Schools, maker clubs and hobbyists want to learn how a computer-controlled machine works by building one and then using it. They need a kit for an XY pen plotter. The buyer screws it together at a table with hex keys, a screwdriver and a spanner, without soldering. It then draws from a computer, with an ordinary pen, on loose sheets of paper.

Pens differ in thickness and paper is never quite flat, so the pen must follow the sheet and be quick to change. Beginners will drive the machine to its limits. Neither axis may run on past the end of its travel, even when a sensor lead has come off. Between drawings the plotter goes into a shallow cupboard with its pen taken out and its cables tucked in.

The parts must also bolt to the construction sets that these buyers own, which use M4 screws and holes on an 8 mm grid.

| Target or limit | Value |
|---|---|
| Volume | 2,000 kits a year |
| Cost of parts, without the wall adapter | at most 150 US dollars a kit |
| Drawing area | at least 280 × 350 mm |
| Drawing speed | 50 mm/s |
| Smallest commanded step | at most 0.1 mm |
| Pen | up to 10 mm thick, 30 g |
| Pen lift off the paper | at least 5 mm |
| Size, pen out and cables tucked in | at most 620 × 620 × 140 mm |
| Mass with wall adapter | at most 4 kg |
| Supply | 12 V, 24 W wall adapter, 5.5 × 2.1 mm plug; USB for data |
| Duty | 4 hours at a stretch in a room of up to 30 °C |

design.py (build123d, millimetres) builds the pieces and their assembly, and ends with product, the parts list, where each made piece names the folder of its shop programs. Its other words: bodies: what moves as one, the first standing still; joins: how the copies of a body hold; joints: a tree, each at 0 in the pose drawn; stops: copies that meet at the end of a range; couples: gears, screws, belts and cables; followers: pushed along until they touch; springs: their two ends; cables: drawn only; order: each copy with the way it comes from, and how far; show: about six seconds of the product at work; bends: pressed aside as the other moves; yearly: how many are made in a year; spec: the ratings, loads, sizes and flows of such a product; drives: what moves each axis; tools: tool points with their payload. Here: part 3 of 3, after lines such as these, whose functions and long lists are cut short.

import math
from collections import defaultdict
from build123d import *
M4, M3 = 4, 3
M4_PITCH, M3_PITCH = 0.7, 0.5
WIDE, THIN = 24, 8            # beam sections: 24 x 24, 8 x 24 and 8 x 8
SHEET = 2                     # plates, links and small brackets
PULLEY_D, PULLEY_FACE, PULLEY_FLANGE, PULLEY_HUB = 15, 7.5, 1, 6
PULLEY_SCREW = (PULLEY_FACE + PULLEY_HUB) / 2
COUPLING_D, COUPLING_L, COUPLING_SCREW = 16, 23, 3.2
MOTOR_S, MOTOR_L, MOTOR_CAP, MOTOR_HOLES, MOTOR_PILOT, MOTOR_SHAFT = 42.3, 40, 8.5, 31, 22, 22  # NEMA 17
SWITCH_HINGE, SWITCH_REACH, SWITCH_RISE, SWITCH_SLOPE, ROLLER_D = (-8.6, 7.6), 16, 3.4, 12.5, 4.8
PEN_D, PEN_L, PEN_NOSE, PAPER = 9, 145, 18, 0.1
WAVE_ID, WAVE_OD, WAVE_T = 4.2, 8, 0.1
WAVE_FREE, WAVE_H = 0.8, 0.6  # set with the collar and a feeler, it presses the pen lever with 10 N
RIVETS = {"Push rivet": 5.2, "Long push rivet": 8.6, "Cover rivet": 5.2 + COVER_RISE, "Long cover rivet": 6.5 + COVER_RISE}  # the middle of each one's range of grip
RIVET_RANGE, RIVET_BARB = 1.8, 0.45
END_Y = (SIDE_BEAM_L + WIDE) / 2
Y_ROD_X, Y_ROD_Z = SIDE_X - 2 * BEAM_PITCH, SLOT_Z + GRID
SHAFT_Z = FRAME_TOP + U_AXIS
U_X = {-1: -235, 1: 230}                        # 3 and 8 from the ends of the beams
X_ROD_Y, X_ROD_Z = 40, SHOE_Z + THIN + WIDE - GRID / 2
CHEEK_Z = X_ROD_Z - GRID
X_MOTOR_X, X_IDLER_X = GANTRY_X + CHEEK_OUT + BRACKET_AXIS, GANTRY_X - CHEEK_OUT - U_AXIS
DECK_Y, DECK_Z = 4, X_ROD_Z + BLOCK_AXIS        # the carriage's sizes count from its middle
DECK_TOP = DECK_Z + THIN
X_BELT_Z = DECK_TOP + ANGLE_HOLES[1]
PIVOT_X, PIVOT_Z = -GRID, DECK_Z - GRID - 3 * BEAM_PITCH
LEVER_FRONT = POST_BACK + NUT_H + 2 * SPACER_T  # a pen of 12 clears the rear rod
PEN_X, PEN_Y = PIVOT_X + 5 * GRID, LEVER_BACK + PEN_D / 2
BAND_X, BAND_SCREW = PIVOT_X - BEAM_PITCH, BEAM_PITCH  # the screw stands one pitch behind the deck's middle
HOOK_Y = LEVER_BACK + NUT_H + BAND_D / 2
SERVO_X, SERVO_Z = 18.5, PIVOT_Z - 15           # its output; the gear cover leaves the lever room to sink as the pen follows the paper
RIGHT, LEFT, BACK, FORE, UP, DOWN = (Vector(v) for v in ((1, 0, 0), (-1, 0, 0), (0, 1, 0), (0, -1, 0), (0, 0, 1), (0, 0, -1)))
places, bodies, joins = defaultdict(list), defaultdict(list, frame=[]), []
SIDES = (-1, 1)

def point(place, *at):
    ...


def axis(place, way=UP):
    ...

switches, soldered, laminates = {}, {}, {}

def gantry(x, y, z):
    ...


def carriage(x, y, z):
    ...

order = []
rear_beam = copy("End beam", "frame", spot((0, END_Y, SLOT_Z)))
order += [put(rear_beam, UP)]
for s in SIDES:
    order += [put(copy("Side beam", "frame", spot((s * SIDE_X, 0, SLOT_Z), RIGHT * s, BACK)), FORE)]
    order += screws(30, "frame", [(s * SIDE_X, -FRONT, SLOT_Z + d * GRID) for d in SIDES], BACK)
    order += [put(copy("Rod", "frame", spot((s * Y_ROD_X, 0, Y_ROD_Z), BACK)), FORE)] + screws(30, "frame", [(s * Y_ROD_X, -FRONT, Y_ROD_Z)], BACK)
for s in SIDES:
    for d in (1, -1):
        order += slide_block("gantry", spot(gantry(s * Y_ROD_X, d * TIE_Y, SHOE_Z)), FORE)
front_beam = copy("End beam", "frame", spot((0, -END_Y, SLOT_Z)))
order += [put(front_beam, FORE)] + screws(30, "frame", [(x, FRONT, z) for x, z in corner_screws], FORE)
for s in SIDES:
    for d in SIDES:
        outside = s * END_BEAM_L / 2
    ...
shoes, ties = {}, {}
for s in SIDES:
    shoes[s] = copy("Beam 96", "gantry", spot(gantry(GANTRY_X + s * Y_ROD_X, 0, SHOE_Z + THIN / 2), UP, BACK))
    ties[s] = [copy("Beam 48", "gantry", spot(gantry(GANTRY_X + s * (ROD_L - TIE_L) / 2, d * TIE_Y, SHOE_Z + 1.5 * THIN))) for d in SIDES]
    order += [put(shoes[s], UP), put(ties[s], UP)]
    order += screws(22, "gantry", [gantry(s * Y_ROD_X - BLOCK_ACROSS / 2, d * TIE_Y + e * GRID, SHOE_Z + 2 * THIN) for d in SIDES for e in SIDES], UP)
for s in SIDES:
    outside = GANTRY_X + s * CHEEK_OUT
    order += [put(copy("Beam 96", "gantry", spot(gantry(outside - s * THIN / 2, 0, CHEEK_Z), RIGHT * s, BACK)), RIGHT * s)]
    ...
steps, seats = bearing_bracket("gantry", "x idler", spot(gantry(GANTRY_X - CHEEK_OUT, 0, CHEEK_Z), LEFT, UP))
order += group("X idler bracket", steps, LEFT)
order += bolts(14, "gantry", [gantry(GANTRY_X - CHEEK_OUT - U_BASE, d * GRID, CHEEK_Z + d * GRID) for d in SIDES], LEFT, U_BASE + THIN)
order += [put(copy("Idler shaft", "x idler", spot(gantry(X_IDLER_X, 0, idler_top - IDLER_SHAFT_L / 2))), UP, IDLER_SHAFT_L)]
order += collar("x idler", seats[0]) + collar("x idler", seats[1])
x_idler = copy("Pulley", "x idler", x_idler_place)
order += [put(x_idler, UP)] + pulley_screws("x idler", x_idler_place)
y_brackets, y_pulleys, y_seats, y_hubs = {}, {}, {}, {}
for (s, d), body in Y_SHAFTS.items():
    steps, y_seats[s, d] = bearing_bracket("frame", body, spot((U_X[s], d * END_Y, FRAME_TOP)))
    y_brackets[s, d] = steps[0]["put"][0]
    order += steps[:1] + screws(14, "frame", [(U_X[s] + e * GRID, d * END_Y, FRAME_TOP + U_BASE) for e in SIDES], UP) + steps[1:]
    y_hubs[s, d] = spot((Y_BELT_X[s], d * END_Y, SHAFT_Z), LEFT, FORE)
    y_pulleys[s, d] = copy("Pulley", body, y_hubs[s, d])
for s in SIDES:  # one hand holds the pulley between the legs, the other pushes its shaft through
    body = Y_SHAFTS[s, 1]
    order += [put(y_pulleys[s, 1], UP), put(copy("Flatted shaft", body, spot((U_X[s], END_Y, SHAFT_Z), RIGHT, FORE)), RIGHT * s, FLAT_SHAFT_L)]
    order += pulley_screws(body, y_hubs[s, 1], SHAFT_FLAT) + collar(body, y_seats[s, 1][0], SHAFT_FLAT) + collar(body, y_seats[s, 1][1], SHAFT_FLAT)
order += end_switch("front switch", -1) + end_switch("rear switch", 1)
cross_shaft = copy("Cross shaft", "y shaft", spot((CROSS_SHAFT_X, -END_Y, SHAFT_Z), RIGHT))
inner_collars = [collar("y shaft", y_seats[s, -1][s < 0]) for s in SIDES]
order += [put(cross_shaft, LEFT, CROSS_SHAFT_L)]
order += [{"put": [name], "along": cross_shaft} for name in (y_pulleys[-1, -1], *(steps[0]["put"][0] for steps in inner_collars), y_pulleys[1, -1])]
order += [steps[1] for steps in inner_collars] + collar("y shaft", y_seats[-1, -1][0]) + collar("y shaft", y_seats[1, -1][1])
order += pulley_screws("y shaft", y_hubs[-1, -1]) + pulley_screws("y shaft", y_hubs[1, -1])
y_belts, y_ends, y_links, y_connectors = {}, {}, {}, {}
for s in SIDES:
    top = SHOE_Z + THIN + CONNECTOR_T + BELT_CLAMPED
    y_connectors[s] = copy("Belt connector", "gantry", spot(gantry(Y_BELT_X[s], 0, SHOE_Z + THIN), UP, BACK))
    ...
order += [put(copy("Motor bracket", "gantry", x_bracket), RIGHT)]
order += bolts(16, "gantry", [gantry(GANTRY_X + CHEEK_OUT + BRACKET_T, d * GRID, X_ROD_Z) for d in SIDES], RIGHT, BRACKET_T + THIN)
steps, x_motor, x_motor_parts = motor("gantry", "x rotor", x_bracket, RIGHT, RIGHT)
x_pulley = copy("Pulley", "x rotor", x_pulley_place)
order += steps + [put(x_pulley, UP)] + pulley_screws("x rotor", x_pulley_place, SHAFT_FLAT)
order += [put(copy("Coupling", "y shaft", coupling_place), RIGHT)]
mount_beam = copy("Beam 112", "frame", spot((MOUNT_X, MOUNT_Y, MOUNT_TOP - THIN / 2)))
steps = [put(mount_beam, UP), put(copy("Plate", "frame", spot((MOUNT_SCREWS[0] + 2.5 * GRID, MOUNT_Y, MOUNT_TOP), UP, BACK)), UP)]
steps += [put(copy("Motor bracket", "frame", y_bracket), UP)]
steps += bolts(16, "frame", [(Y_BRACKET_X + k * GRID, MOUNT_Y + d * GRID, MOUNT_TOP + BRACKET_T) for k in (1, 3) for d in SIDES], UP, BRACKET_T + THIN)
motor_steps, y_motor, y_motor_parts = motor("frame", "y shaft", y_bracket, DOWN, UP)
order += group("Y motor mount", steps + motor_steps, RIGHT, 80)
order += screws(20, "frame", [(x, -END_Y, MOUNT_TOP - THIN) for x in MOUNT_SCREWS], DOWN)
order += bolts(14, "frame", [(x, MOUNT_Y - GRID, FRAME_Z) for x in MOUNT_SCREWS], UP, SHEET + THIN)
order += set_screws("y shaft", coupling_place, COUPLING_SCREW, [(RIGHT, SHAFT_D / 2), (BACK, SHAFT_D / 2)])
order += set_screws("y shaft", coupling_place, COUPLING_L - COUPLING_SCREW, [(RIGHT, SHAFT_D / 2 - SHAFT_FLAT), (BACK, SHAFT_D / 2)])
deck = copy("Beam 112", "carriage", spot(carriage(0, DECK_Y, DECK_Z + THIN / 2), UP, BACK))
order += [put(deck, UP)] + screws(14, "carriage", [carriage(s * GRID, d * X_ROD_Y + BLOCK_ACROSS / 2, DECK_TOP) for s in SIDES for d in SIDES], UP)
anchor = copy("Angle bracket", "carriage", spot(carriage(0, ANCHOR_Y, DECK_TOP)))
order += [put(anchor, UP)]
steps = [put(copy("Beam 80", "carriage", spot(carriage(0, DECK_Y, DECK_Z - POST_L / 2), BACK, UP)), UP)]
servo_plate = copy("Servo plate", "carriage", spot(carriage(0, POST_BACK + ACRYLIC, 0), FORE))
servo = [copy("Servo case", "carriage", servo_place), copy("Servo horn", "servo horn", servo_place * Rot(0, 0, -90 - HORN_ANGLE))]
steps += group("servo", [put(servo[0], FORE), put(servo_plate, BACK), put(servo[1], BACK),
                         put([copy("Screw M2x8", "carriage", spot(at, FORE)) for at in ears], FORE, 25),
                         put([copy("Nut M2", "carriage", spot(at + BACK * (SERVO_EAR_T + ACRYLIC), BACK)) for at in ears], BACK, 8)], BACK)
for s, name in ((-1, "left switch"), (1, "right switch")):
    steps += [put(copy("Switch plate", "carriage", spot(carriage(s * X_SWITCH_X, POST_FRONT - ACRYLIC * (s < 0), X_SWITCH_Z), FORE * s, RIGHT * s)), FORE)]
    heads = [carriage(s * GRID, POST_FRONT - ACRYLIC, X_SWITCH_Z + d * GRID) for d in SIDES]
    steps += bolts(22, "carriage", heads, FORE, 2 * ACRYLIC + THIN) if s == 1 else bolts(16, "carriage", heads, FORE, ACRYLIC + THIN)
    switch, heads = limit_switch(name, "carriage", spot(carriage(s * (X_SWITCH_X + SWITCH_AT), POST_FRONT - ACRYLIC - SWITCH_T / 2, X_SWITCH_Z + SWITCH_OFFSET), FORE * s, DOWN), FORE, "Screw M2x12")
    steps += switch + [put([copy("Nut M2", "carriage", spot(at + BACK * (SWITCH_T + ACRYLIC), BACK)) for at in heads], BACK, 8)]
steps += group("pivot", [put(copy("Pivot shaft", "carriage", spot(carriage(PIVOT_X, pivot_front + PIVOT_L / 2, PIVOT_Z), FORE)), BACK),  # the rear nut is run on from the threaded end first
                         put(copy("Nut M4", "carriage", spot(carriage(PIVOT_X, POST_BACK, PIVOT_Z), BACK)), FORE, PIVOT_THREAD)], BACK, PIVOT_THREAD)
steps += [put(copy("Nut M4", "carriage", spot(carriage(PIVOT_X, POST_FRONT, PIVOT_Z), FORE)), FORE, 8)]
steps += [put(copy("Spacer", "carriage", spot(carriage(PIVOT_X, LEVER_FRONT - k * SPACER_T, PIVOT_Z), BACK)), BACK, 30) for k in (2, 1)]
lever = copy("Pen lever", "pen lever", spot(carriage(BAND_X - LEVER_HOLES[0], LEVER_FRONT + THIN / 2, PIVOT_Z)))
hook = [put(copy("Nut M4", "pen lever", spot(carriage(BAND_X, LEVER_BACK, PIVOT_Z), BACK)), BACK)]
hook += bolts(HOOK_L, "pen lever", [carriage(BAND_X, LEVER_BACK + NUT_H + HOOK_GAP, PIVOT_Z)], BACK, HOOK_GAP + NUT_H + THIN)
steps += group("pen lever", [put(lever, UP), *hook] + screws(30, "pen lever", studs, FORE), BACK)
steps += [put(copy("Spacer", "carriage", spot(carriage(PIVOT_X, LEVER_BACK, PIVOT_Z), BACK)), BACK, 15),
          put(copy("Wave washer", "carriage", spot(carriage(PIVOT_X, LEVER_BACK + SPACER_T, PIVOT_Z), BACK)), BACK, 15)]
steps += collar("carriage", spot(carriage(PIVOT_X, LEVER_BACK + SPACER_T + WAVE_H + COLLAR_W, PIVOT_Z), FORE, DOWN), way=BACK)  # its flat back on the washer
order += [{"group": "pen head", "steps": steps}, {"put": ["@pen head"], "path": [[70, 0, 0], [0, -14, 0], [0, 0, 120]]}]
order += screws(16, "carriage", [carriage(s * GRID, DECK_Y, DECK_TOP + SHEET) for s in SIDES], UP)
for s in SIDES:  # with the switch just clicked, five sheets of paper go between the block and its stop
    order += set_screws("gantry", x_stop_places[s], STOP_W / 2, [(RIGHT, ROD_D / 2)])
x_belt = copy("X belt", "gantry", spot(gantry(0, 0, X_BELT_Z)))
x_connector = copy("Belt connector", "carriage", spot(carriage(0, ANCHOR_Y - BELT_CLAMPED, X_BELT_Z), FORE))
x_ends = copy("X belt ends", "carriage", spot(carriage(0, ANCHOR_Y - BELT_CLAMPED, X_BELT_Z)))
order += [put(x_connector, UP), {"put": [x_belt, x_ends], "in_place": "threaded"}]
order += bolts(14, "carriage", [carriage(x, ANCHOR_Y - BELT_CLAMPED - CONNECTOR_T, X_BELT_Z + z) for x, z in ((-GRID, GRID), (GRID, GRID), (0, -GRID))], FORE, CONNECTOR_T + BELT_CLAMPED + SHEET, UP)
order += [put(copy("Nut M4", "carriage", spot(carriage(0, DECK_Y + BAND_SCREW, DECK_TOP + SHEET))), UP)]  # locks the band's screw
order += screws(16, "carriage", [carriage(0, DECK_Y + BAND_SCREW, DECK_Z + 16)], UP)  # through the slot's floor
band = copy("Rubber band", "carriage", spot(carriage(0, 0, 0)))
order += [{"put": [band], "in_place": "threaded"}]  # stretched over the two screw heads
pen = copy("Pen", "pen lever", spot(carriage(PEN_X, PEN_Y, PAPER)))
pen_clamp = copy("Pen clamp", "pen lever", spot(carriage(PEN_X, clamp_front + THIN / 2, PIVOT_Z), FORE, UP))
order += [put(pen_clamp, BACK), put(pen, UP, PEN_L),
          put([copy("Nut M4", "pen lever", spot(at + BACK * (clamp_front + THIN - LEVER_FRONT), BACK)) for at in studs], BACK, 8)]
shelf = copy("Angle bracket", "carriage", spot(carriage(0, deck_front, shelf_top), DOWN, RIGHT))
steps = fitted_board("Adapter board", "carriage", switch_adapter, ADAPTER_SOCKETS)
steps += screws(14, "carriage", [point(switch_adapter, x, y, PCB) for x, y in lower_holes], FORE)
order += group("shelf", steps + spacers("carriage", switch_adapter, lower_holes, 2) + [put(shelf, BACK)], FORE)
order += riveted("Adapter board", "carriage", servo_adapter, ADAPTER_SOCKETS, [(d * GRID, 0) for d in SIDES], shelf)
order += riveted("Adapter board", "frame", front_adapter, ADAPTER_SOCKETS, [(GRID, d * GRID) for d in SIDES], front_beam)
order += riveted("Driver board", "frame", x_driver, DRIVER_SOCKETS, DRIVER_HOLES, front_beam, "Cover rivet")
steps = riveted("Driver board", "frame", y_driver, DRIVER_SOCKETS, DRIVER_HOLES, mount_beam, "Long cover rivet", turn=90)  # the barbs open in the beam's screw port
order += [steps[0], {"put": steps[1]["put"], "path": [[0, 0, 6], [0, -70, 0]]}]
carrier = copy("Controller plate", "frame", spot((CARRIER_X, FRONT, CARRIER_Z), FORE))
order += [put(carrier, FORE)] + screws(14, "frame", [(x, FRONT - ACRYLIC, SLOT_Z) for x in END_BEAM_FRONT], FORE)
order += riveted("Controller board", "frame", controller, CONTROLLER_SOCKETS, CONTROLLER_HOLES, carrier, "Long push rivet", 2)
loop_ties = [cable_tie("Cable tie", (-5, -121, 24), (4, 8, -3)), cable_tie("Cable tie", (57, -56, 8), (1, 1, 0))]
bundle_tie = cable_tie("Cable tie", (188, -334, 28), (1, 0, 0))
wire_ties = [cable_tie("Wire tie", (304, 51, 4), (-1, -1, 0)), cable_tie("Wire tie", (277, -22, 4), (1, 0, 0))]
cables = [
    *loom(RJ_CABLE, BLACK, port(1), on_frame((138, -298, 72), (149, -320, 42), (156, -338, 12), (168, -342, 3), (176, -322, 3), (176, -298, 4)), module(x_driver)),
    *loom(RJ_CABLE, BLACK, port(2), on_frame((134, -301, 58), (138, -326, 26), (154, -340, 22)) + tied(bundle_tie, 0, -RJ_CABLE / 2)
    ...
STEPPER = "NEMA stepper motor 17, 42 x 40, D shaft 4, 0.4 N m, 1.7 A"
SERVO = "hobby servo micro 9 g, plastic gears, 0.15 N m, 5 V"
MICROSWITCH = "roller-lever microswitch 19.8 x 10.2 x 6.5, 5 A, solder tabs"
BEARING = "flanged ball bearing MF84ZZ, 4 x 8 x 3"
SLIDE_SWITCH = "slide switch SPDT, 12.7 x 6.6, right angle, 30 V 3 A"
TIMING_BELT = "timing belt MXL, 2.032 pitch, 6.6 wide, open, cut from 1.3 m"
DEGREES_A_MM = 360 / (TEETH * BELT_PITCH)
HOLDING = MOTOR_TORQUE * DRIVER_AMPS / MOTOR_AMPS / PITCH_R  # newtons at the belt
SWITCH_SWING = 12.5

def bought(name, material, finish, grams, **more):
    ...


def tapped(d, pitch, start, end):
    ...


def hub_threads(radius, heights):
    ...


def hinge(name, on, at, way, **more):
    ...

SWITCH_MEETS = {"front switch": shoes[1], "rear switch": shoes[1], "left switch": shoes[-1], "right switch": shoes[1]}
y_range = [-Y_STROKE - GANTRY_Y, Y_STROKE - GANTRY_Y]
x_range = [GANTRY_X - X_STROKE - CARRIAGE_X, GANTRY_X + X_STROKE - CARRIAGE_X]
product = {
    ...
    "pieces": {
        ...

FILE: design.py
        "Bearing outer ring": bought(BEARING, "bearing steel", "ground steel", 0.5),
        "Bearing inner ring": bought(BEARING, "bearing steel", "ground steel", 0.2),
        "Ball bush": bought("linear ball bush 8 x 15 x 24, standard, 274 N, sealed", "bearing steel", "blackened steel", 16),
        "Circlip": bought("bore circlip DIN 472 15 x 1, groove 15.7 x 1.1", "spring steel", "blackened steel", 0.5),
        "Pulley": bought("timing pulley MXL, 18 teeth, 6.6 mm belt, bore 4", "aluminium 6061", "aluminium", 4.4, threads=hub_threads(PULLEY_D / 2, [-PULLEY_SCREW])),
        "Coupling": bought("helical beam coupling 16 x 23, bores 4 and 4, relieved under the helix", "aluminium 7075", "aluminium", 10, threads=hub_threads(COUPLING_D / 2, [COUPLING_SCREW, COUPLING_L - COUPLING_SCREW])),
        # Each belt is one open length; it is drawn as the loop on its pulleys and the two ends that ride in the clamp
        "Y belt": bought(TIMING_BELT, "rubber", "black rubber", 8.5, flexible=True),
        "Y belt ends": bought(TIMING_BELT, "rubber", "black rubber", 0.5, flexible=True),
        "X belt": bought(TIMING_BELT, "rubber", "black rubber", 9.2, flexible=True),
        "X belt ends": bought(TIMING_BELT, "rubber", "black rubber", 0.3, flexible=True),
        "Motor caps": bought(STEPPER, "die-cast aluminium", "aluminium", 52, threads=[
            tapped(M3, M3_PITCH, (i * MOTOR_HOLES / 2, j * MOTOR_HOLES / 2, 0), (i * MOTOR_HOLES / 2, j * MOTOR_HOLES / 2, -6)) for i in SIDES for j in SIDES]),

        "Motor stator": bought(STEPPER, "laminated steel", "black paint", 125),
        "Motor coils": bought(STEPPER, "copper", "copper", 30),
        "Motor former": bought(STEPPER, "pa6", "white plastic", 2),
        "Motor bearings": bought(STEPPER, "bearing steel", "ground steel", 6.5),
        "Motor screws": bought(STEPPER, "steel", "zinc steel", 8),
        "Motor rotor": bought(STEPPER, "steel", "ground steel", 70),
        "Servo case": bought(SERVO, "pc", "#1b2a8a plastic", 8.3),
        "Servo horn": bought(SERVO, "pom", "white plastic", 0.5),
        "Switch case": bought(MICROSWITCH, "pbt", "black plastic", 1.3),
        "Switch lever": bought(MICROSWITCH, "stainless steel 301", "stainless steel", 0.25),
        "Switch tabs": bought(MICROSWITCH, "brass", "silver-plated", 0.25),
        "Pen": bought("gel pen 9 x 145", "ps", "black plastic", 9, prop=True),  # the buyer's own
        "Rubber band": bought("rubber band 32 across, 1.4 thick", "rubber NR", "#c99a3c rubber", 0.25),
        "Foot": bought("self-adhesive rubber pad, 24 across, 2 thick", "rubber", "black rubber", 1.2),
        "RJ25 socket": bought("RJ25 modular socket 6P6C, side entry, for boards, 1.5 A a contact", "pbt", "black plastic", 2.4),
        "RJ25 plug": bought("RJ25 modular plug 6P6C, on its cable", "pc", "clear", 1.1),
        "Wafer": bought("XH board socket, 3 ways, upright, 3 A", "pa6", "white plastic", 0.3),
        "Spare socket": bought("PH board socket, 2 ways, upright, 2 A", "pa6", "white plastic", 0.12),
        "Wafer plug": bought("XH keyed plug, 3 ways, on its lead", "pa6", "white plastic", 0.4),
        "Motor terminal": bought("pluggable terminal block 3.81, 4 poles, 8 A", "pa6", "#3f9a55 plastic", 4.5),
        "Outlet terminal": bought("terminal header 3.81, 4 poles, 8 A", "pa6", "#f08a4b plastic", 1.3),
        "DC socket": bought("barrel power socket 5.5 x 2.1, board-mounted, 24 V 2.5 A", "pbt", "black plastic", 1.5),
        "USB socket": bought("micro USB B socket, for boards", "stainless steel", "stainless steel", 0.25),
        "Power switch": bought(SLIDE_SWITCH, "steel", "zinc steel", 1.3),
        "Power knob": bought(SLIDE_SWITCH, "pom", "black plastic", 0.16),
        "Cable tie": bought("nylon cable tie, 2.5 wide, tail cut off, round 8", "pa6", "white plastic", 0.15, flexible=True),
        "Wire tie": bought("nylon cable tie, 2.5 wide, tail cut off, round 5.6", "pa6", "white plastic", 0.13, flexible=True),
        "Set screw": {"bought": "ISO4026 M3x5", "finish": "blackened steel"},
        "Tapping screw": {"bought": "TAPPING 2.2x9.5"},
        "Spacer": bought("round spacer M4 x 2, bore 4.2, outside 7, nylon", "pa6", "white plastic", 0.06),
        "Wave washer": bought(f"wave spring washer {WAVE_ID} x {WAVE_OD} x {WAVE_T}, for 4 mm shaft, free {WAVE_FREE}, 10 N at {WAVE_H}", "stainless spring steel 301", "stainless steel", 0.03, flexible=True),
        "Thermal pad": bought("self-adhesive thermal pad 10 x 10 x 2.3, soft acrylic gap filler, 3 W/mK", "rubber", "grey rubber", 0.45),
        **{f"Screw M4x{length}": {"bought": f"ISO7380 M4x{length}", "finish": "blackened steel"} for length in (14, 16, 20, 22, 30)},
        "Screw M3x8": {"bought": "ISO10642 M3x8", "finish": "zinc steel"},
        **{f"Screw M2x{length}": {"bought": f"ISO7045 M2x{length}"} for length in (8, 12)},
        "Nut M4": {"bought": "ISO4032 M4"},
        "Nut M2": {"bought": "ISO4032 M2"},
        **{name: bought(f"nylon snap rivet 4, grip {grip - RIVET_RANGE / 2:.1f} to {grip + RIVET_RANGE / 2:.1f}", "pa6", "black plastic", round(0.07 + 0.012 * grip, 2), flexible=True)
           for name, grip in RIVETS.items()},
    },
    "bodies": dict(bodies),
    "joins": joins,
    "joints": [
        {"name": "y", "type": "slide", "on": "frame", "moves": "gantry", "at": list(gantry(Y_ROD_X, 0, Y_ROD_Z)), "axis": list(BACK), "range": y_range},
        {"name": "x", "type": "slide", "on": "gantry", "moves": "carriage", "at": list(carriage(0, -X_ROD_Y, X_ROD_Z)), "axis": list(RIGHT), "range": x_range},
        hinge("servo horn", "carriage", carriage(SERVO_X, LEVER_FRONT, SERVO_Z), FORE, range=[-30, 30]),
        hinge("pen lever", "carriage", carriage(PIVOT_X, LEVER_FRONT + THIN / 2, PIVOT_Z), FORE, range=[0, 10]),  # at 0 the pen stands on the paper, which is not drawn
        hinge("y shaft", "frame", (0, -END_Y, SHAFT_Z), RIGHT),
        hinge("left idler", "frame", (U_X[-1], END_Y, SHAFT_Z), RIGHT),
        hinge("right idler", "frame", (U_X[1], END_Y, SHAFT_Z), RIGHT),
        hinge("x rotor", "gantry", gantry(X_MOTOR_X, 0, X_BELT_Z), UP),
        hinge("x idler", "gantry", gantry(X_IDLER_X, 0, CHEEK_Z), UP),
        *[hinge(name, body, point(place, *SWITCH_HINGE, 0), axis(place, DOWN), range=[0, SWITCH_SWING]) for name, (body, place, _) in switches.items()],
    ],
    # A switch clicks before each of these ends, and the controller stops the axis. On Y the shoes then meet the U brackets, on X the front block meets a stop collar
    "stops": [{"joint": "y", "at": at, "between": [shoes[1], y_brackets[1, d]]} for at, d in zip(y_range, SIDES)]
    + [{"joint": "x", "at": at, "between": [x_block, x_stops[s]]} for at, s in zip(x_range, SIDES)],
    "couples": [
        {"follows": "y shaft", "drive": "y", "ratio": -DEGREES_A_MM, "between": [y_connectors[1], y_pulleys[1, -1]], "belt": y_belts[1]},  # the left belt pulls its end of the gantry alike
        {"follows": "left idler", "drive": "y shaft", "between": [y_pulleys[-1, 1], y_pulleys[-1, -1]], "belt": y_belts[-1]},
        {"follows": "right idler", "drive": "y shaft", "between": [y_pulleys[1, 1], y_pulleys[1, -1]], "belt": y_belts[1]},
        {"follows": "x rotor", "drive": "x", "ratio": DEGREES_A_MM, "between": [x_connector, x_pulley], "belt": x_belt},
        {"follows": "x idler", "drive": "x rotor", "between": [x_idler, x_pulley], "belt": x_belt},
    ],
    "followers": [{"joint": "pen lever", "between": [lever, servo[1]], "toward": -1},
                  *[{"joint": name, "between": [switches[name][2], meets], "toward": -1} for name, meets in SWITCH_MEETS.items()]],
    "bends": [[y_belts[s], part] for s in SIDES for part in (*ties[s], *y_links[s], y_connectors[s], y_ends[s])],
    "springs": [{"copy": band, "from": ["carriage", list(carriage(-WIDE / 2, DECK_Y + BAND_SCREW, DECK_TOP + SHEET))],
                 "to": ["pen lever", list(carriage(BAND_X, HOOK_Y, PIVOT_Z - M4 / 2))]}],
    "drives": [
        {"joint": "y", "by": [y_motor_parts[1], y_motor_parts[-1]], "rated": HOLDING / 2, "peak": HOLDING, "speed": 50},
        {"joint": "x", "by": [x_motor_parts[1], x_motor_parts[-1]], "rated": HOLDING / 2, "peak": HOLDING, "speed": 50},
        {"joint": "servo horn", "by": servo, "rated": 0.05, "peak": 0.15, "speed": 500},
    ],
    "tools": [{"on": pen_clamp, "at": list(carriage(PEN_X, PEN_Y, PAPER)), "payload_kg": 0.03}],
    # 12 V, 2 A: wall adapter, DC socket, fuse and slide switch of the controller; ports 1 and 2 carry it to the drivers.
    # 5 V, 3 A: the controller's step-down converter, for its logic and for ports 3 to 8; USB feeds this rail too.
    # X motor: port 1, X driver, four wires. Y motor: port 2, Y driver, four wires. The drivers chop to 1.2 A rms a phase, where their trimmers end.
    # Y switches: port 3, front adapter. X switches: port 6, upright adapter. Servo: port 7, top adapter, second socket.
    # The switches are wired normally closed, so a broken or unplugged lead stops its axis as the end of travel does.
    # There is no brake, encoder, fan or stop button; the slide switch cuts both steppers, and the servo unless USB is plugged in.
    # The wall adapter and the USB lead plug into the controller's top edge and are left out.
    # The two leads to the carriage are 500 long and need 476 at the rear corners; their ties only bind them to each other.
    "cables": cables,
    "order": order,
    "show": [
        {"move": {"servo horn": 28}, "seconds": 0.4},
        {"move": {"x": -110, "y": -160}, "seconds": 1.2},
        {"move": {"servo horn": -20}, "seconds": 0.4},
        {"move": {"x": 140}, "seconds": 1.3},
        {"move": {"y": 80}, "seconds": 1.3},
        {"move": {"x": -110, "y": -160}, "seconds": 1.4},
        {"move": {"servo horn": 28}, "seconds": 0.4},
        {"move": {"x": 0, "y": 0}, "seconds": 1.2},
    ],
    "spec": {"size": [620, 620, 140], "grams": 3670, "volts": 12, "watts": 24},
}
